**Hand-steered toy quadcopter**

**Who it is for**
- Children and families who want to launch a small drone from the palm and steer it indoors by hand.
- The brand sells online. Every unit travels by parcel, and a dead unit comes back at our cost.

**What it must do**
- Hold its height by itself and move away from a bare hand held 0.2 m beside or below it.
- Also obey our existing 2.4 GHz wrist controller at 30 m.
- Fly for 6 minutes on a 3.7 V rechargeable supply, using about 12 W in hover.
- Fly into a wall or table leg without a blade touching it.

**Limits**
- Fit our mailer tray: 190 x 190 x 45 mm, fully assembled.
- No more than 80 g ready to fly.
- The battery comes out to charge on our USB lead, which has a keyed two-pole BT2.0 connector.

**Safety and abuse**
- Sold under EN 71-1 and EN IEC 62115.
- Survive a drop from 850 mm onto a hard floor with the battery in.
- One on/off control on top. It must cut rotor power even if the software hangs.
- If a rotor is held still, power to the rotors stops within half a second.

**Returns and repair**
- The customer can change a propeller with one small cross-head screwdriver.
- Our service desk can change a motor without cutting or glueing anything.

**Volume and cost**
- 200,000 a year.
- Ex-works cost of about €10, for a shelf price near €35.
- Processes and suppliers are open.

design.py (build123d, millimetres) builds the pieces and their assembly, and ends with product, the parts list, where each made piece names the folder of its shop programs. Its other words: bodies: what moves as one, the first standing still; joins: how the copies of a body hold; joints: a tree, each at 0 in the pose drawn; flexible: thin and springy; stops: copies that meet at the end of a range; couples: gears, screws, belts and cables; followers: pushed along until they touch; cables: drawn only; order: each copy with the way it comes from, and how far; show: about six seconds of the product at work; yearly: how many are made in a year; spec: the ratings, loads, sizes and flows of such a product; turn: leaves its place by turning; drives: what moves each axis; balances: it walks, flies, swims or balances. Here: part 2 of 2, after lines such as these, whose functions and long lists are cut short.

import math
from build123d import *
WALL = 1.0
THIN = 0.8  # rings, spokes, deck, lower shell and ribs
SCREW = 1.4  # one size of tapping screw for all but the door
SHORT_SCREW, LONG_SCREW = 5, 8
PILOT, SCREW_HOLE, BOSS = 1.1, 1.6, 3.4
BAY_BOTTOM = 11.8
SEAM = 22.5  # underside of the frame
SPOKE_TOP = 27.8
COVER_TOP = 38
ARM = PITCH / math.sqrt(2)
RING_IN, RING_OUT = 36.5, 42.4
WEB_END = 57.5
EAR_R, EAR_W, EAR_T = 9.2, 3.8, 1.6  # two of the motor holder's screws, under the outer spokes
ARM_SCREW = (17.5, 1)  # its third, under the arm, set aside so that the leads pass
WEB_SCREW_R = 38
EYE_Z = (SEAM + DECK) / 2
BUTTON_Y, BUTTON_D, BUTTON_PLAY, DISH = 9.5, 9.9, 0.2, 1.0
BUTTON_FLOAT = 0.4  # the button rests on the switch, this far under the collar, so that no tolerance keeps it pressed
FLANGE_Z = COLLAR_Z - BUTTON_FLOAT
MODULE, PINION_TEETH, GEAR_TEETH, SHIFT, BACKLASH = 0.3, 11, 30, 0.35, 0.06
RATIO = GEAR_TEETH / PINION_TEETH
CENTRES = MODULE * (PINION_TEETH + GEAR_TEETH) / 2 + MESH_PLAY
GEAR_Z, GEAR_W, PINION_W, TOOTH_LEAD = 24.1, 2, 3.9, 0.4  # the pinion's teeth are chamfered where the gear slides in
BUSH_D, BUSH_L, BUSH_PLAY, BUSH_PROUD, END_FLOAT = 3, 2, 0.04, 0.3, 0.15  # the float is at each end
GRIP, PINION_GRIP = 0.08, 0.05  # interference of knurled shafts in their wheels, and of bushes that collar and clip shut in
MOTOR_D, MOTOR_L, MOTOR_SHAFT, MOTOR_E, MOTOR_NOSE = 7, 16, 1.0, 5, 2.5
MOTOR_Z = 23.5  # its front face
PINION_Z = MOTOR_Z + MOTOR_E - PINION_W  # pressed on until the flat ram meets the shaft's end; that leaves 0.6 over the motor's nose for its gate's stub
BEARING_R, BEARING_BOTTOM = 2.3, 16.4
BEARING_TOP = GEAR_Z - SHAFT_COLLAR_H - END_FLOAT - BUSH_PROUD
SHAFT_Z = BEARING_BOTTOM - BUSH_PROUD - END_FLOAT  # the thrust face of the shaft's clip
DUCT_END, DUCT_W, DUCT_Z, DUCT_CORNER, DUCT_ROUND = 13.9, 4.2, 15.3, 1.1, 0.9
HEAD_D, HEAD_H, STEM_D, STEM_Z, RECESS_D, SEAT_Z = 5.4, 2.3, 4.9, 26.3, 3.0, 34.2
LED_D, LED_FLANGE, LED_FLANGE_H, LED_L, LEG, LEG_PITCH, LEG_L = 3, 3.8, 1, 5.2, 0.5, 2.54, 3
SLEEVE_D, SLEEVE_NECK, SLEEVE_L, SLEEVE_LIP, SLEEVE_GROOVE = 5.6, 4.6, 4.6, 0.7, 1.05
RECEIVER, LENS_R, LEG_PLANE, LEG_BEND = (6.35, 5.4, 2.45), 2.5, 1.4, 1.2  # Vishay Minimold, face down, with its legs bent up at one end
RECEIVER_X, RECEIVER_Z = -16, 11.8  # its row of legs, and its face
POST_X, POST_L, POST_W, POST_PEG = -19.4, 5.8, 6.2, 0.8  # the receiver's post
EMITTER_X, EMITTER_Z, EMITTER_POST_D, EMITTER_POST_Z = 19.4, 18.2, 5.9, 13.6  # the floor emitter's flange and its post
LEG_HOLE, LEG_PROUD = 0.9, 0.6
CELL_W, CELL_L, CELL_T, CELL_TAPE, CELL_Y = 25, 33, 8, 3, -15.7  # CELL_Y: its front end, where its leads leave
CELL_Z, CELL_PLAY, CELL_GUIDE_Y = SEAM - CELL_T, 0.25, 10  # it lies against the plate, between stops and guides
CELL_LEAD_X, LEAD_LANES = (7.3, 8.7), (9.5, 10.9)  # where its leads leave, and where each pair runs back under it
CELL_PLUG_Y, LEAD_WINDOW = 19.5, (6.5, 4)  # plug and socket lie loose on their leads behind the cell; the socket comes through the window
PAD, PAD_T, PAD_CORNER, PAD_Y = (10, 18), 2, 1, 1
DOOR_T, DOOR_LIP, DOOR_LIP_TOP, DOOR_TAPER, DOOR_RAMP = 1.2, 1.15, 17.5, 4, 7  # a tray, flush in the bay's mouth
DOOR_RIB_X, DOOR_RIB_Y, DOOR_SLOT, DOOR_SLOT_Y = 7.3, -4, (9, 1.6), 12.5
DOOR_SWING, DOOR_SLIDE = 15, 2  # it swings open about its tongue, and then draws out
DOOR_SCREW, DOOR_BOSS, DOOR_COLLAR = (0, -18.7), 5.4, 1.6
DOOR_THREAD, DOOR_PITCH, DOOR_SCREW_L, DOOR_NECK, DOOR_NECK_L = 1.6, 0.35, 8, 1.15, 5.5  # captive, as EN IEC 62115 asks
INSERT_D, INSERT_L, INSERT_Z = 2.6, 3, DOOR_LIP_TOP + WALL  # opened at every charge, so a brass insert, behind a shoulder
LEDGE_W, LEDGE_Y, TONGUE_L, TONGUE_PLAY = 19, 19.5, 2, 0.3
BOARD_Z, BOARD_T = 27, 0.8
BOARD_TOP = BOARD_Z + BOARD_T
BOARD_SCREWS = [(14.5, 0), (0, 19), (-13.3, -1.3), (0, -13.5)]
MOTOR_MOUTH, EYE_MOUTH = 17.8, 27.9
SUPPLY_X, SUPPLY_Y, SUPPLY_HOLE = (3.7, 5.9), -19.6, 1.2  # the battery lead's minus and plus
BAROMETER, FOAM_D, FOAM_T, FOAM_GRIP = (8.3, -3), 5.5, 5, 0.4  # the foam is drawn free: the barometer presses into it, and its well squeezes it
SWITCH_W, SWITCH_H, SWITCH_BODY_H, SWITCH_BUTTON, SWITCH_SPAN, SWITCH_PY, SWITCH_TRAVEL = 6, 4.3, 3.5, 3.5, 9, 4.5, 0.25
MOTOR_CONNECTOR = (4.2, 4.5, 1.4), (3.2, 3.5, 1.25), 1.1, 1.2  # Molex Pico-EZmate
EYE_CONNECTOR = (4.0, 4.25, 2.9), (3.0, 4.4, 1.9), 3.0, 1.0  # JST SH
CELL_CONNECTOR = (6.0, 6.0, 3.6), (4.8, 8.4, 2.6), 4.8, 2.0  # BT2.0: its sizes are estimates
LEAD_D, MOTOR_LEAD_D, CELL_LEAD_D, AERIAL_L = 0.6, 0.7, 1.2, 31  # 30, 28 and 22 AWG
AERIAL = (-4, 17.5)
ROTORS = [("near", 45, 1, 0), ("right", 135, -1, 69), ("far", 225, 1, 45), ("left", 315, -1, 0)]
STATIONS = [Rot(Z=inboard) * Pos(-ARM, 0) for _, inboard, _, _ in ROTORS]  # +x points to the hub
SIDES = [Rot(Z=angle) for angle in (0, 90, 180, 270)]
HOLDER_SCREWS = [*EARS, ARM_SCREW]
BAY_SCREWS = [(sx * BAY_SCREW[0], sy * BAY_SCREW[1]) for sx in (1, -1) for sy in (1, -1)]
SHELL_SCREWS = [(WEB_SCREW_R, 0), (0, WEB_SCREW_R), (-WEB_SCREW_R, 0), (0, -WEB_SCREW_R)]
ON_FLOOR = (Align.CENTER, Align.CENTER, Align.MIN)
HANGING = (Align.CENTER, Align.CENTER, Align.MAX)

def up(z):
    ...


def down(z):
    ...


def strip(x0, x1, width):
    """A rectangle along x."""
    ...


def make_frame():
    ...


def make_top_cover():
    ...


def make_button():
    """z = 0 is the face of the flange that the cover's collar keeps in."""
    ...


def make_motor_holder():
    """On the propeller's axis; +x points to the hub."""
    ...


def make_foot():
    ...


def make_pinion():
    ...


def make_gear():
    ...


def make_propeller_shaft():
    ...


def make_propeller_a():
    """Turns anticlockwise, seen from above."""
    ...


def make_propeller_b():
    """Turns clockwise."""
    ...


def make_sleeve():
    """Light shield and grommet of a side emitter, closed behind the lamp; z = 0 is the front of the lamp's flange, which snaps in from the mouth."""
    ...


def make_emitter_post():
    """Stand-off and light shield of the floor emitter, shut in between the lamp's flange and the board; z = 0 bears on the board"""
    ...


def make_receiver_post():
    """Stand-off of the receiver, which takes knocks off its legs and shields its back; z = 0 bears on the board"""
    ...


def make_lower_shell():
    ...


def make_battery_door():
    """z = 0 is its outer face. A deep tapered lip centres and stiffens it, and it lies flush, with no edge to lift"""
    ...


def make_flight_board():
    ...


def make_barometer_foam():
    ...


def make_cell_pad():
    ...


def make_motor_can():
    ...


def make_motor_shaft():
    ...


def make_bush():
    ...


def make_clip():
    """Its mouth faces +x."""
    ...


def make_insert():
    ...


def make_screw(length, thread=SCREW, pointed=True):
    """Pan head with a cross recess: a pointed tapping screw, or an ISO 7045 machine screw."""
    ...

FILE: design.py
def make_door_screw():
    """The head of an ISO 7045 screw, with a neck between it and the thread."""
    with BuildPart() as screw:
        add(make_screw(DOOR_SCREW_L, DOOR_THREAD, pointed=False))
        with BuildSketch():
            Circle(DOOR_THREAD)
            Circle(DOOR_NECK / 2, mode=Mode.SUBTRACT)
        extrude(amount=-DOOR_NECK_L, mode=Mode.SUBTRACT)
    return screw.part


def make_emitter(legs):
    """3 mm lamp; z = 0 is the front of its flange."""
    with BuildPart() as lamp:
        Cylinder(LED_D / 2, LED_L - LED_FLANGE_H, align=ON_FLOOR)
        fillet(lamp.edges().group_by(Axis.Z)[-1], LED_D / 2 - 0.1)
        Cylinder(LED_FLANGE / 2, LED_FLANGE_H, align=HANGING)
        with Locations(*[(0, k * LEG_PITCH / 2, -LED_FLANGE_H) for k in (-1, 1)]):
            Box(LEG, LEG, legs, align=HANGING)
    return lamp.part


def make_receiver():
    """z = 0 is its face, which looks down; its legs leave the +x end and rise on x = 0."""
    length, width, _ = RECEIVER
    thick, top = LEG - 0.1, BOARD_TOP + LEG_PROUD - RECEIVER_Z
    with BuildPart() as receiver:
        with Locations((-LEG_BEND, 0)):
            Box(*RECEIVER, align=(Align.MAX, Align.CENTER, Align.MIN))
        fillet(receiver.edges().filter_by(Axis.Z), 0.2)
        with Locations((width / 2 - length - LEG_BEND, 0)):
            Sphere(LENS_R, arc_size2=0, align=HANGING)
        for k in (-1, 0, 1):
            with BuildSketch(Plane.XZ.offset(k * LEG_PITCH)) as leg:
                Polygon((-2 * LEG_BEND, LEG_PLANE - thick / 2), (thick / 2, LEG_PLANE - thick / 2), (thick / 2, top), (-thick / 2, top),
                        (-thick / 2, LEG_PLANE + thick / 2), (-2 * LEG_BEND, LEG_PLANE + thick / 2), align=None)
                fillet(leg.vertices().group_by(Axis.Y)[0].sort_by(Axis.X)[-1], thick)
            extrude(amount=LEG / 2, both=True)
    return receiver.part


def make_switch_body():
    side, foot = SWITCH_W / 2, SWITCH_SPAN / 2
    with BuildPart() as body:
        Box(SWITCH_W, SWITCH_W, SWITCH_BODY_H - 0.4, align=ON_FLOOR)
        with Locations((0, 0, SWITCH_BODY_H)):
            Box(SWITCH_W - 0.3, SWITCH_W - 0.3, 0.4, align=HANGING)
            Hole(SWITCH_BUTTON / 2 + 0.1, 0.8 + SWITCH_TRAVEL)
        for y in (-SWITCH_PY / 2, SWITCH_PY / 2):
            with BuildSketch(Plane.XZ.offset(y)):
                Polygon((side - 0.3, 1), (side + 0.4, 1), (side + 0.4, 0), (foot, 0), (foot, 0.3), (side + 0.7, 0.3), (side + 0.7, 1.3), (side - 0.3, 1.3), align=None)
                mirror(about=Plane.YZ)
            extrude(amount=0.35, both=True)
    return body.part


def make_switch_button():
    with BuildPart() as button:
        with Locations((0, 0, SWITCH_BODY_H - 0.8)):
            Cylinder(SWITCH_BUTTON / 2, SWITCH_H - SWITCH_BODY_H + 0.8, align=ON_FLOOR)
        chamfer(button.edges().group_by(Axis.Z)[-1], 0.15)
    return button.part


def make_motor_socket():
    """A tray that hangs under z = 0, with a notch at its +x end that keys the plug. Contacts and hold-down tabs are left out"""
    (width, depth, height), (plug_w, plug_l, _), grip, pitch = MOTOR_CONNECTOR
    with BuildPart() as socket:
        Box(depth, width, height, align=(Align.MAX, Align.CENTER, Align.MAX))
        with BuildSketch(up(-height)):
            add(strip(-(depth + plug_l) / 2, (plug_l - depth) / 2, plug_w))
            add(strip(-depth / 2, 0, 2 * pitch))
        extrude(amount=grip, mode=Mode.SUBTRACT)
        with Locations(*[(-depth, k * pitch / 2) for k in (-1, 1)]):  # solder tails
            Box(0.3, 0.3, 0.2, align=(Align.MAX, Align.CENTER, Align.MAX))
    return socket.part


def make_motor_plug():
    """In its socket's coordinates; it is pressed in from below, and its leads leave toward +x."""
    (_, depth, height), (width, length, thick), grip, pitch = MOTOR_CONNECTOR
    with BuildPart() as plug:
        with BuildSketch(down(grip - height)):
            add(strip(-(depth + length) / 2, (length - depth) / 2, width))
            add(strip(-depth / 2, 0, 2 * pitch + GRIP))  # key, tight in its notch
        extrude(amount=thick)
    return plug.part


def make_socket(connector, wired=False):
    """Its mouth lies on x = 0 and faces +x; a groove keys the plug. Contacts and hold-down tabs are left out"""
    (width, depth, height), (plug_w, _, plug_h), grip, pitch = connector
    with BuildPart() as socket:
        Box(depth, width, height, align=(Align.MAX, Align.CENTER, Align.CENTER))
        Box(grip, plug_w, plug_h, align=(Align.MAX, Align.CENTER, Align.CENTER), mode=Mode.SUBTRACT)
        Box(grip, pitch, height, align=(Align.MAX, Align.CENTER, Align.MAX), mode=Mode.SUBTRACT)
        if not wired:  # solder tails on the board
            with Locations(*[(-depth, k * pitch / 2, height / 2) for k in (-1, 1)]):
                Box(1, 0.3, 0.2, align=(Align.MAX, Align.CENTER, Align.MAX))
    return socket.part


def make_plug(connector):
    """In its socket's coordinates."""
    (socket_w, _, _), (width, length, height), grip, pitch = connector
    with BuildPart() as plug:
        with Locations((-grip, 0, 0)):
            Box(length, width, height, align=(Align.MIN, Align.CENTER, Align.CENTER))
            Box(length, pitch + GRIP, height / 2 + 0.4, align=(Align.MIN, Align.CENTER, Align.MAX))  # key, tight in its groove
        with Locations((length - grip, 0, 0)):
            Box(0.6, socket_w, height, align=(Align.MAX, Align.CENTER, Align.CENTER))  # finger grip
    return plug.part


def make_cell():
    """Its lead end lies on y = 0."""
    with BuildPart() as cell:
        with Locations((0, CELL_TAPE, 0)):
            Box(CELL_W, CELL_L - CELL_TAPE, CELL_T, align=(Align.CENTER, Align.MIN, Align.MIN))
        fillet(cell.edges().filter_by(Axis.Y), 2)
        chamfer(cell.faces().sort_by(Axis.Y)[-1].edges(), 0.4)
    return cell.part


def make_cell_protection():
    """The taped protection board at the cell's lead end."""
    with BuildPart() as tape:
        with Locations((0, 0, CELL_T / 2)):
            Box(CELL_W - 1.5, CELL_TAPE, CELL_T - 0.6, align=(Align.CENTER, Align.MIN, Align.CENTER))
        fillet(tape.edges().filter_by(Axis.X).group_by(Axis.Y)[0], 0.7)
    return tape.part


# ---- Places
def rotor_place(k, z):
    _, inboard, _, blade = ROTORS[k]
    return STATIONS[k] * Pos(Z=z) * Rot(Z=blade - inboard)


def pinion_place(k, z):
    """Turned so that it meshes with its gear."""
    _, inboard, _, blade = ROTORS[k]
    return STATIONS[k] * Pos(CENTRES, 0, z) * Rot(Z=180 + 180 / PINION_TEETH - (blade - inboard) * RATIO)


FROM_BELOW = Rot(X=180)
SLEEVE_BACK = WEB_END + SLEEVE_LIP - SLEEVE_L
EYES = [side * Pos(SLEEVE_BACK, 0, EYE_Z) * Rot(Y=90) for side in SIDES]
MOTOR_SOCKETS = [Rot(Z=inboard + 180) * Pos(MOTOR_MOUTH, 0, BOARD_Z) for _, inboard, _, _ in ROTORS]
EYE_SOCKETS = [side * Pos(EYE_MOUTH, 0, BOARD_Z - EYE_CONNECTOR[0][2] / 2) for side in SIDES]
CELL_PLACE = Pos(0, CELL_Y, CELL_Z)
PAIR_END = (CELL_CONNECTOR[0][1] + CELL_CONNECTOR[1][1] - CELL_CONNECTOR[2]) / 2  # half the length of plug and socket together
PAIR_Z = SEAM - CELL_CONNECTOR[0][0] / 2
CELL_SOCKET = Plane((PAIR_END - CELL_CONNECTOR[0][1], CELL_PLUG_Y, PAIR_Z), x_dir=(-1, 0, 0), z_dir=(0, 1, 0)).location

if __name__ == "__main__":
    holder, foot, bush, can, motor_shaft = make_motor_holder(), make_foot(), make_bush(), make_motor_can(), make_motor_shaft()
    pinion, gear, shaft, propeller_a, propeller_b = make_pinion(), make_gear(), make_propeller_shaft(), make_propeller_a(), make_propeller_b()
    clip, sleeve, emitter, screw, long_screw = make_clip(), make_sleeve(), make_emitter(LEG_L), make_screw(SHORT_SCREW), make_screw(LONG_SCREW)
    motor_socket, motor_plug, eye_socket, eye_plug = make_motor_socket(), make_motor_plug(), make_socket(EYE_CONNECTOR), make_plug(EYE_CONNECTOR)
    assembly = Compound(children=[
        Location() * make_frame(),  # Frame-1
        Location() * make_top_cover(),  # Top cover-1
        Pos(0, BUTTON_Y, FLANGE_Z) * make_button(),  # Button-1
        Location() * make_lower_shell(),  # Lower shell-1
        Pos(Z=BAY_BOTTOM) * make_battery_door(),  # Battery door-1
        *[place * holder for place in STATIONS],  # Motor holder
        *[place * Pos(CENTRES, 0) * foot for place in STATIONS],  # Foot
        *[place * Pos(Z=z) * bush for place in STATIONS for z in (BEARING_BOTTOM - BUSH_PROUD, BEARING_TOP + BUSH_PROUD - BUSH_L)],  # Bush
        *[STATIONS[k] * Pos(CENTRES, 0, MOTOR_Z) * can for k in (0, 2)],  # Motor can A
        *[STATIONS[k] * Pos(CENTRES, 0, MOTOR_Z) * can for k in (1, 3)],  # Motor can B
        *[pinion_place(k, MOTOR_Z) * motor_shaft for k in (0, 2)],  # Motor shaft A
        *[pinion_place(k, MOTOR_Z) * motor_shaft for k in (1, 3)],  # Motor shaft B
        *[pinion_place(k, PINION_Z) * pinion for k in range(4)],  # Pinion
        *[rotor_place(k, GEAR_Z) * gear for k in range(4)],  # Gear
        *[rotor_place(k, SHAFT_Z) * shaft for k in range(4)],  # Propeller shaft
        *[place * Pos(Z=SHAFT_Z) * clip for place in STATIONS],  # Shaft clip
        *[rotor_place(k, STEM_Z) * propeller_a for k in (0, 2)],  # Propeller A
        *[rotor_place(k, STEM_Z) * propeller_b for k in (1, 3)],  # Propeller B
        *[rotor_place(k, SEAT_Z) * screw for k in range(4)],  # Propeller screw
        *[place * sleeve for place in EYES],  # Sleeve
        *[place * emitter for place in EYES],  # Side emitter
        Pos(EMITTER_X, 0, EMITTER_Z) * FROM_BELOW * make_emitter(BOARD_TOP + LEG_PROUD - EMITTER_Z - LED_FLANGE_H),  # Floor emitter-1
        Pos(EMITTER_X, 0, BOARD_Z) * make_emitter_post(),  # Emitter post-1
        Pos(RECEIVER_X, 0, RECEIVER_Z) * make_receiver(),  # Infrared receiver-1
        Pos(POST_X, 0, BOARD_Z) * make_receiver_post(),  # Receiver post-1
        Pos(Z=BOARD_Z) * make_flight_board(),  # Flight board-1
        Pos(0, BUTTON_Y, BOARD_TOP) * make_switch_body(),  # Switch body-1
        Pos(0, BUTTON_Y, BOARD_TOP) * make_switch_button(),  # Switch button-1
        Pos(*BAROMETER, BOARD_TOP) * make_barometer_foam(),  # Barometer foam-1
        *[place * motor_socket for place in MOTOR_SOCKETS],  # Motor socket
        *[place * motor_plug for place in MOTOR_SOCKETS],  # Motor plug
        *[place * eye_socket for place in EYE_SOCKETS],  # Emitter socket
        *[place * eye_plug for place in EYE_SOCKETS],  # Emitter plug
        CELL_SOCKET * make_socket(CELL_CONNECTOR, wired=True),  # Cell socket-1
        CELL_SOCKET * make_plug(CELL_CONNECTOR),  # Cell plug-1
        CELL_PLACE * make_cell(),  # Cell-1
        CELL_PLACE * make_cell_protection(),  # Cell protection-1
        Pos(0, PAD_Y, CELL_Z - PAD_T) * make_cell_pad(),  # Cell pad-1
        *[place * Pos(x, y, SEAM - EAR_T) * FROM_BELOW * screw for place in STATIONS for x, y in HOLDER_SCREWS],  # Holder screw
        *[Pos(x, y, SEAM) * FROM_BELOW * screw for x, y in SHELL_SCREWS],  # Shell screw
        *[Pos(x, y, SEAM - THIN) * FROM_BELOW * screw for x, y in BAY_SCREWS],  # Bay screw
        *[Pos(x, y, BOARD_Z) * FROM_BELOW * long_screw for x, y in BOARD_SCREWS],  # Board screw
        Pos(*DOOR_SCREW, INSERT_Z + INSERT_L) * make_insert(),  # Door insert-1
        Pos(*DOOR_SCREW, BAY_BOTTOM + DOOR_T) * FROM_BELOW * make_door_screw(),  # Door screw-1
    ])


def copies(piece, count=4):
    return [f"{piece}-{k + 1}" for k in range(count)]


def point(place, *xyz):
    return list((place * Pos(*xyz)).position)


def way(place, *xyz):
    return list((Rot(*place.orientation) * Pos(*xyz)).position)


def lead(diameter, colour, place, stations):
    """A wire through (point, direction) pairs, given in the coordinates of that place."""
    return {"d": diameter, "finish": f"{colour} plastic", "through": [["frame", point(place, *at), way(place, *along)] for at, along in stations]}


def motor_lead(k, side):
    """From the brush cap round under the can, up the slot and the duct, and along the arm to its plug."""
    colours = ("red", "blue") if ROTORS[k][2] > 0 else ("white", "black")  # motor A, motor B
    (_, _, height), (_, _, thick), grip, pitch = MOTOR_CONNECTOR
    y, cap, bend, slot, z = side * 0.4, MOTOR_Z - MOTOR_L + 0.4, 3 * MOTOR_LEAD_D, CENTRES + MOTOR_D / 2 + 0.6, (SEAM + SPOKE_TOP) / 2
    past = -ARM_SCREW[1], z + side * 0.45  # one above the other beside the screw boss
    return lead(MOTOR_LEAD_D, colours[side > 0], STATIONS[k], [
        ((slot - 2 * bend, y, cap), (0, 0, -1)), ((slot - bend, y, cap - bend), (1, 0, 0)), ((slot, y, cap), (0, 0, 1)), ((slot, y, DUCT_Z + 1), (0, 0, 1)),
        ((DUCT_END - 2, y, SEAM), (0, 0, 1)), ((ARM_SCREW[0] - 2, *past), (1, 0, 0)), ((ARM_SCREW[0] + 2, *past), (1, 0, 0)), ((RING_IN, y, z), (1, 0, 0)),
        ((ARM - MOTOR_MOUTH, side * pitch / 2, BOARD_Z - height + grip - thick / 2), (1, 0, 0))])


def emitter_lead(k, side):
    """From a lamp's leg along the web, past the screw boss, to its plug."""
    (_, _, height), (_, length, _), grip, pitch = EYE_CONNECTOR
    z = BOARD_Z - height / 2
    return lead(LEAD_D, "red" if side > 0 else "black", SIDES[k], [
        ((SLEEVE_BACK - LED_FLANGE_H - LEG_L, side * LEG_PITCH / 2, EYE_Z), (-1, 0, 0)), ((WEB_SCREW_R, side * (BOSS / 2 + 0.7), z), (-1, 0, 0)),
        ((EYE_MOUTH + length - grip, side * pitch / 2, z), (-1, 0, 0))])


def battery_lead(pole, side, start):
    """On from start, back under the cell and up into the plug (side -1) or the socket (side +1). pole: 0 minus, 1 plus."""
    bend, z, pitch, lane = 3 * CELL_LEAD_D, CELL_Z - CELL_LEAD_D / 2 - CELL_PLAY, CELL_CONNECTOR[3], LEAD_LANES[pole]
    slant = math.radians((33, 12)[pole])
    return lead(CELL_LEAD_D, ("black", "red")[pole], Location(), [
        *start(bend, z), ((side * lane, DOOR_RIB_Y - WALL, z), (0, 1, 0)), ((side * lane, CELL_PLUG_Y - bend - 0.3, z), (0, 1, 0)),
        ((side * (lane - bend * math.sin(slant)), CELL_PLUG_Y - 0.3, z + bend * math.cos(slant)), (-side * math.sin(slant), 0, math.cos(slant))),
        ((side * PAIR_END, CELL_PLUG_Y, PAIR_Z + (pole - 0.5) * pitch), (-side, 0, 0))])


def cell_lead(pole):
    """The cell's own lead turns down round its front end."""
    x = -CELL_LEAD_X[1] if pole else -CELL_LEAD_X[0]
    return battery_lead(pole, -1, lambda bend, z: [((x, CELL_Y, z + 2 * bend), (0, -1, 0)), ((x, CELL_Y - bend, z + bend), (0, 0, -1)), ((x, CELL_Y, z), (0, 1, 0))])


def flying_lead(pole):
    """The board's lead comes down through the window. It is 60 long, so plug and socket lift right out of the bay and are parted between the fingers."""
    x = SUPPLY_X[pole]
    return battery_lead(pole, 1, lambda bend, z: [((x, SUPPLY_Y, BOARD_Z), (0, 0, -1)), ((x, SUPPLY_Y, z + bend), (0, 0, -1)), ((x, SUPPLY_Y + bend, z), (0, 1, 0))])


def aerial():
    """A quarter-wave wire from its pad on the board along the rear web."""
    x, y, bend = *AERIAL, 2
    return lead(LEAD_D, "white", Location(), [((x, y, BOARD_Z), (0, 0, -1)), ((x, y + bend, BOARD_Z - bend), (0, 1, 0)), ((x, y + AERIAL_L - 1, BOARD_Z - bend), (0, 1, 0))])


def drive_steps(k):
    """A drive is built on the bench. Both wheels are pressed on outside it; the gear's shaft drops through the bushes, and draws out again to change the motor."""
    n = k + 1
    return {"group": f"drive {n}", "steps": [
        {"put": [f"Motor holder-{n}"]},
        {"put": [f"Bush-{2 * n - 1}"], "from": BELOW, "travel": 20},
        {"put": [f"Bush-{2 * n}"], "from": ABOVE, "travel": 6},
        {"put": [f"Foot-{n}"], "from": BELOW, "travel": 6},
        {"group": f"motor {n}", "steps": [{"put": [CANS[k], MOTOR_SHAFTS[k]]}, {"put": [f"Pinion-{n}"], "from": ABOVE, "travel": 6}]},
        {"put": [f"@motor {n}"], "from": ABOVE, "travel": 20},
        {"group": f"spindle {n}", "steps": [{"put": [f"Propeller shaft-{n}"]}, {"put": [f"Gear-{n}"], "from": ABOVE, "travel": 6}]},
        {"put": [f"@spindle {n}"], "from": ABOVE, "travel": 15},
        {"put": [f"Shaft clip-{n}"], "from": way(STATIONS[k], -1, 0, 0), "travel": 10}]}


def eye_steps(k):
    n = k + 1
    return {"group": f"eye {n}", "steps": [{"put": [f"Sleeve-{n}"]}, {"put": [f"Side emitter-{n}"], "from": way(SIDES[k], 1, 0, 0), "travel": 10}]}


def plug_step(copy, socket):
    return {"put": [copy], "path": [way(socket, 3.2, 0, 0), [0, 0, -10]]}


ABOVE, BELOW = [0, 0, 1], [0, 0, -1]
NAMES = [name for name, _, _, _ in ROTORS]
PROPELLERS, CANS, MOTOR_SHAFTS = [[f"{piece} {hand}" for hand in ("A-1", "B-1", "A-2", "B-2")] for piece in ("Propeller", "Motor can", "Motor shaft")]
# The sense is seen from the shaft's end; the gearing turns it round, so motor A drives propeller A anticlockwise
MOTOR_A = "coreless motor 7 x 16, clockwise, red and blue leads, knurled shaft 1, 3.7 V, 46000 rpm"
MOTOR_B = "coreless motor 7 x 16, anticlockwise, white and black leads, knurled shaft 1, 3.7 V, 46000 rpm"
SWITCH = "tactile switch 6 x 6 x 4.3, surface mount, 1.6 N"
CELL = "lithium polymer flight cell 802530, 3.7 V, 500 mAh, 25 C, with 15 A protection board, thermistor and leads"  # the thermistor works on that board and has no lead
EMITTER = "infrared LED 3 mm, 940 nm, 1.3 V 50 mA"
TAPPING = {"bought": f"TAPPING {SCREW}x{SHORT_SCREW}", "finish": "nickel"}

product = {
    "name": "Hand-sensor toy quadcopter",
    "yearly": 200000,
    "pieces": {
        "Frame": {"folder": "frame", "material": "PP", "finish": "white plastic"},
        "Top cover": {"folder": "top_cover", "material": "ABS", "finish": "white plastic"},
        "Button": {"folder": "button", "material": "ABS", "finish": "white plastic"},
        "Lower shell": {"folder": "lower_shell", "material": "PP", "finish": "white plastic"},
        "Battery door": {"folder": "battery_door", "material": "PP", "finish": "white plastic",
                         "threads": [{"male": False, "d": DOOR_THREAD, "pitch": DOOR_PITCH, "from": [*DOOR_SCREW, DOOR_T], "to": [*DOOR_SCREW, DOOR_T + DOOR_COLLAR]}]},
        "Motor holder": {"folder": "motor_holder", "material": "PP", "finish": "white plastic"},
        "Foot": {"folder": "foot", "material": "silicone", "finish": "black rubber"},
        "Pinion": {"folder": "pinion", "material": "PA6", "finish": "white plastic"},
        "Gear": {"folder": "gear", "material": "acetal (POM)", "finish": "white plastic"},
        "Propeller shaft": {"folder": "propeller_shaft", "material": "stainless steel 304", "finish": "steel"},
        "Propeller A": {"folder": "propeller_a", "material": "PP", "finish": "#c4122a plastic"},
        "Propeller B": {"folder": "propeller_b", "material": "PP", "finish": "black plastic"},  # its colour tells the hands apart
        "Sleeve": {"folder": "sleeve", "material": "silicone", "finish": "black rubber"},
        "Emitter post": {"folder": "emitter_post", "material": "PA6", "finish": "black plastic"},
        "Receiver post": {"folder": "receiver_post", "material": "PA6", "finish": "black plastic"},
        "Flight board": {"folder": "flight_board", "material": "FR4", "finish": "green"},
        "Barometer foam": {"folder": "barometer_foam", "material": "foam", "finish": "black foam"},
        "Cell pad": {"folder": "cell_pad", "material": "foam", "finish": "black foam"},
        "Motor can A": {"bought": MOTOR_A, "material": "steel, nickel plated", "finish": "nickel", "grams": 2.7},
        "Motor can B": {"bought": MOTOR_B, "material": "steel, nickel plated", "finish": "nickel", "grams": 2.7},
        "Motor shaft A": {"bought": MOTOR_A, "material": "stainless steel", "finish": "steel", "grams": 0.15},
        "Motor shaft B": {"bought": MOTOR_B, "material": "stainless steel", "finish": "steel", "grams": 0.15},
        "Shaft clip": {"bought": "E-clip DIN 6799 for a 1.2 groove", "material": "spring steel", "finish": "blackened steel", "grams": 0.012, "flexible": True},
        "Bush": {"bought": "oil-filled sintered bronze bush 1.5 x 3 x 2", "material": "sintered bronze", "finish": "bronze", "grams": 0.07},
        "Side emitter": {"bought": EMITTER, "material": "epoxy", "finish": "black plastic", "grams": 0.1},
        "Floor emitter": {"bought": EMITTER + ", long legs", "material": "epoxy", "finish": "black plastic", "grams": 0.12},
        "Infrared receiver": {"bought": "infrared receiver module TSOP33138, 38 kHz, 2.5 to 5.5 V, three legs", "material": "epoxy", "finish": "black plastic", "grams": 0.3},
        "Switch body": {"bought": SWITCH, "material": "pa6", "finish": "black plastic", "grams": 0.25},
        "Switch button": {"bought": SWITCH, "material": "pom", "finish": "grey plastic", "grams": 0.025},
        "Motor socket": {"bought": "Pico-EZmate socket 78171-0002, 2 poles, 1.2 mm, 3 A", "material": "pa6", "finish": "#e8e0c8 plastic", "grams": 0.08},
        "Motor plug": {"bought": "Pico-EZmate plug 78172-0002, 2 poles, 1.2 mm, 3 A", "material": "pa6", "finish": "white plastic", "grams": 0.04},
        "Emitter socket": {"bought": "JST SH socket SM02B-SRSS-TB, 2 poles, 1 mm, 1 A", "material": "pa6", "finish": "#e8e0c8 plastic", "grams": 0.06},
        "Emitter plug": {"bought": "JST SH plug SHR-02V-S-B, 2 poles, 1 mm, 1 A", "material": "pa6", "finish": "white plastic", "grams": 0.03},
        "Cell socket": {"bought": "BT2.0 battery socket on a 60 mm lead, 2 poles, 1 mm banana pins, 9 A, 15 A in bursts", "material": "pa6", "finish": "#e8e0c8 plastic", "grams": 0.15},
        "Cell plug": {"bought": "BT2.0 battery plug, 2 poles, 9 A, 15 A in bursts", "material": "pa6", "finish": "white plastic", "grams": 0.12},
        "Cell": {"bought": CELL, "material": "cell in aluminium foil", "finish": "aluminium", "grams": 12},
        "Cell protection": {"bought": CELL, "material": "polyimide tape over a board", "finish": "yellow", "grams": 1},
        "Propeller screw": TAPPING,  # only holds the propeller down: the gear's dogs carry the torque
        "Holder screw": TAPPING,
        "Shell screw": TAPPING,
        "Bay screw": TAPPING,
        "Door insert": {"bought": f"INSERT M{DOOR_THREAD}x{INSERT_L}", "finish": "brass"},
        "Door screw": {"bought": f"captive pan head screw M{DOOR_THREAD} x {DOOR_SCREW_L}, cross recess, with a neck {DOOR_NECK_L} long", "material": "steel, nickel plated",
                       "finish": "nickel", "grams": 0.12,
                       "threads": [{"male": True, "d": DOOR_THREAD, "pitch": DOOR_PITCH, "from": [0, 0, -DOOR_NECK_L], "to": [0, 0, -DOOR_SCREW_L]}]},
        "Board screw": {"bought": f"TAPPING {SCREW}x{LONG_SCREW}", "finish": "nickel"},
    },
    "bodies": {
        "frame": ["Frame-1"],
        **{f"{name} rotor": [PROPELLERS[k], f"Gear-{k + 1}", f"Propeller shaft-{k + 1}", f"Shaft clip-{k + 1}", f"Propeller screw-{k + 1}"] for k, name in enumerate(NAMES)},
        **{f"{name} motor": [MOTOR_SHAFTS[k], f"Pinion-{k + 1}"] for k, name in enumerate(NAMES)},
        "button": ["Button-1"],
        "switch": ["Switch button-1"],
    },
    "joins": [
        *[[f"{a}-{n}", f"{b}-{n}", how] for n in (1, 2, 3, 4) for a, b, how in (
            ("Gear", "Propeller shaft", "press"), ("Shaft clip", "Propeller shaft", "snap"), ("Foot", "Motor holder", "snap"),
            ("Side emitter", "Sleeve", "press"), ("Motor plug", "Motor socket", "press"), ("Emitter plug", "Emitter socket", "press"))],
        *[[can, holder, "press"] for can, holder in zip(CANS, copies("Motor holder"))],
        *[[pinion, shaft, "press"] for pinion, shaft in zip(copies("Pinion"), MOTOR_SHAFTS)],
        *[[f"Bush-{k + 1}", f"Motor holder-{k // 2 + 1}", "press"] for k in range(8)],
        *[[copy, "Flight board-1", "solder"] for copy in (*copies("Motor socket"), *copies("Emitter socket"), "Switch body-1", "Floor emitter-1", "Infrared receiver-1")],
        *[[copy, "Frame-1", "press"] for copy in copies("Sleeve")],  # squeezed between the frame's arch and the shell's saddle
        ["Door insert-1", "Lower shell-1", "press"],  # pressed in hot, so that the plastic flows round its knurl
        ["Cell plug-1", "Cell socket-1", "press"],
        ["Barometer foam-1", "Top cover-1", "press"],  # no adhesive: the barometer breathes through the bare open cells
        ["Cell pad-1", "Cell-1", "glue"],
    ],
    "joints": [
        *[{"name": f"{name} rotor", "type": "hinge", "on": "frame", "moves": f"{name} rotor", "at": point(place, 0, 0, GEAR_Z), "axis": [0, 0, sense]}
          for (name, _, sense, _), place in zip(ROTORS, STATIONS)],
        *[{"name": f"{name} motor", "type": "hinge", "on": "frame", "moves": f"{name} motor", "at": point(place, CENTRES, 0, MOTOR_Z), "axis": [0, 0, sense]}
          for (name, _, sense, _), place in zip(ROTORS, STATIONS)],
        {"name": "button", "type": "slide", "on": "frame", "moves": "button", "at": [0, BUTTON_Y, COVER_TOP], "axis": BELOW, "range": [-BUTTON_FLOAT, SWITCH_TRAVEL]},  # being round, it can also turn
        {"name": "switch", "type": "slide", "on": "frame", "moves": "switch", "at": [0, BUTTON_Y, BOARD_TOP + SWITCH_H], "axis": BELOW, "range": [0, SWITCH_TRAVEL]},
    ],
    "stops": [{"joint": "button", "at": -BUTTON_FLOAT, "between": ["Button-1", "Top cover-1"]}],
    "followers": [{"joint": "switch", "between": ["Switch button-1", "Button-1"], "toward": -1}],
    "couples": [{"follows": f"{name} motor", "drive": f"{name} rotor", "ratio": -RATIO, "between": [f"Pinion-{k + 1}", f"Gear-{k + 1}"]} for k, name in enumerate(NAMES)],
    # Flat out on 3.7 V a motor takes 1.35 A at 32,000 rpm: 2.4 mN m and 11,700 rpm at the propeller, which lifts 26 g.
    # Hover is 9,500 rpm and 1.6 mN m. The winding has 0.83 ohm and would take 4.4 A at rest; the board's current limit holds that to the peak, 2.7 A.
    # The controller sets that limit at 2.7 A x throttle x cell voltage / 4.2, and flies no rotor below half throttle.
    "drives": [{"joint": f"{name} rotor", "by": [CANS[k], MOTOR_SHAFTS[k]], "rated": 0.002, "peak": 0.005, "speed": 70000, "brake": False}
               for k, name in enumerate(NAMES)],
    "balances": True,
    # Rails: VBAT, 3.7 V from the cell through its protection board, plug and 22 AWG flying lead J1: 3.2 A in hover, 5.8 A at full power, 10.8 A, or 12 A at the top of the limits' spread, while all four rotors start;
    #   FEED1 to FEED4, one for each motor, behind the feed switches Q13 to Q16 (12 A), limited to 2.7 A, or 3.0 A at the top of the spread; VSW, 3.7 V behind Q10, 60 mA; +3V0 from the regulator U5, 50 mA.
    # Motors near, right, far, left: low-side MOSFETs Q1 to Q4 (5 A) with shunts and flyback diodes, plugs J2 to J5 (3 A), a pair of 28 AWG leads in each arm, 1.35 A each.
    # Side emitters: drivers Q5 to Q8, plugs J6 to J9, a pair of leads in each web, 50 mA in pulses. Floor emitter: driver Q9, on its own legs.
    # Infrared receiver: on its own legs, to the controller U1. Inertial sensor U2 and barometer U3: I2C. Radio U4: SPI, with a wire aerial.
    # Button SW1 toggles the on/off latch U7, which opens all four feed switches and Q10 by itself, whatever the controller does. The controller can only switch off.
    # There are no brakes, encoders or fans.
    "cables": [*[make(k, side) for make in (motor_lead, emitter_lead) for k in range(4) for side in (1, -1)], *[make(pole) for make in (cell_lead, flying_lead) for pole in (0, 1)], aerial()],
    "order": [
        {"put": ["Frame-1"]},
        {"group": "board", "steps": [
            {"put": ["Flight board-1"]},
            {"put": ["Switch body-1", "Switch button-1"], "from": ABOVE, "travel": 5},
            {"put": [*copies("Motor socket"), *copies("Emitter socket"), "Emitter post-1", "Receiver post-1"], "from": BELOW, "travel": 5},
            {"put": ["Floor emitter-1", "Infrared receiver-1"], "from": BELOW, "travel": 20}]},
        {"group": "cover", "steps": [{"put": ["Top cover-1"]}, {"put": ["Button-1", "Barometer foam-1"], "from": BELOW, "travel": 10}]},
        {"put": ["@cover"], "from": ABOVE, "travel": 10},
        {"put": ["@board"], "from": BELOW, "travel": 15},
        {"put": copies("Board screw"), "from": BELOW, "travel": 25},
        *[step for k in range(4) for step in (eye_steps(k), {"put": [f"@eye {k + 1}"], "from": BELOW, "travel": 10}, plug_step(f"Emitter plug-{k + 1}", EYE_SOCKETS[k]))],
        *[step for k in range(4) for step in (drive_steps(k), {"put": [f"@drive {k + 1}"], "from": BELOW, "travel": 15}, {"put": [f"Motor plug-{k + 1}"], "from": BELOW, "travel": 10})],
        {"put": copies("Holder screw", 12), "from": BELOW, "travel": 25},
        {"group": "shell", "steps": [{"put": ["Lower shell-1"]}, {"put": ["Door insert-1"], "from": ABOVE, "travel": 6}]},
        {"put": ["@shell"], "from": BELOW, "travel": 20},
        {"put": [*copies("Shell screw"), *copies("Bay screw")], "from": BELOW, "travel": 25},
        {"put": PROPELLERS, "from": ABOVE, "travel": 12},
        {"put": copies("Propeller screw"), "from": ABOVE, "travel": 8},
        {"group": "battery lead", "steps": [{"put": ["Cell socket-1"]}, {"put": ["Cell plug-1"], "from": way(CELL_SOCKET, 1, 0, 0), "travel": 8}]},  # mated in the hand
        {"put": ["@battery lead"], "path": [[0, -TONGUE_L - WALL, 0], [0, 0, -15]]},
        {"group": "cell", "steps": [{"put": ["Cell-1", "Cell protection-1"]}, {"put": ["Cell pad-1"], "from": BELOW, "travel": 5}]},
        {"put": ["@cell"], "from": BELOW, "travel": 15},
        {"put": ["Battery door-1"], "turn": {"at": [0, LEDGE_Y, BAY_BOTTOM], "axis": [1, 0, 0], "angle": DOOR_SWING}, "path": [[0, -DOOR_SLIDE, 0], [0, 0, -10]]},
        {"put": ["Door screw-1"], "from": BELOW, "travel": 12},
    ],
    "show": [
        {"move": {"button": SWITCH_TRAVEL}, "seconds": 0.4},
        {"light": True, "seconds": 0.3},
        {"move": {"button": 0}, "seconds": 0.3},
        {"move": {f"{name} rotor": 360 for name in NAMES}, "seconds": 1.5},
        {"move": {f"{name} rotor": 2160 for name in NAMES}, "seconds": 2, "steady": True},
        {"move": {f"{name} rotor": 3240 + 360 * sense for name, _, sense, _ in ROTORS}, "seconds": 1.5, "steady": True},
    ],
    "spec": {"size": [170, 170, 38], "grams": 67, "volts": 3.7, "watts": 12, "run_hours": 0.1,
             "loads": [{"on": "Battery door-1", "newtons": 50, "way": BELOW, "at": [DOOR_RIB_X, PAD_Y, CELL_Z]}]},  # the cell in a drop from 850, as in EN 71-1
}
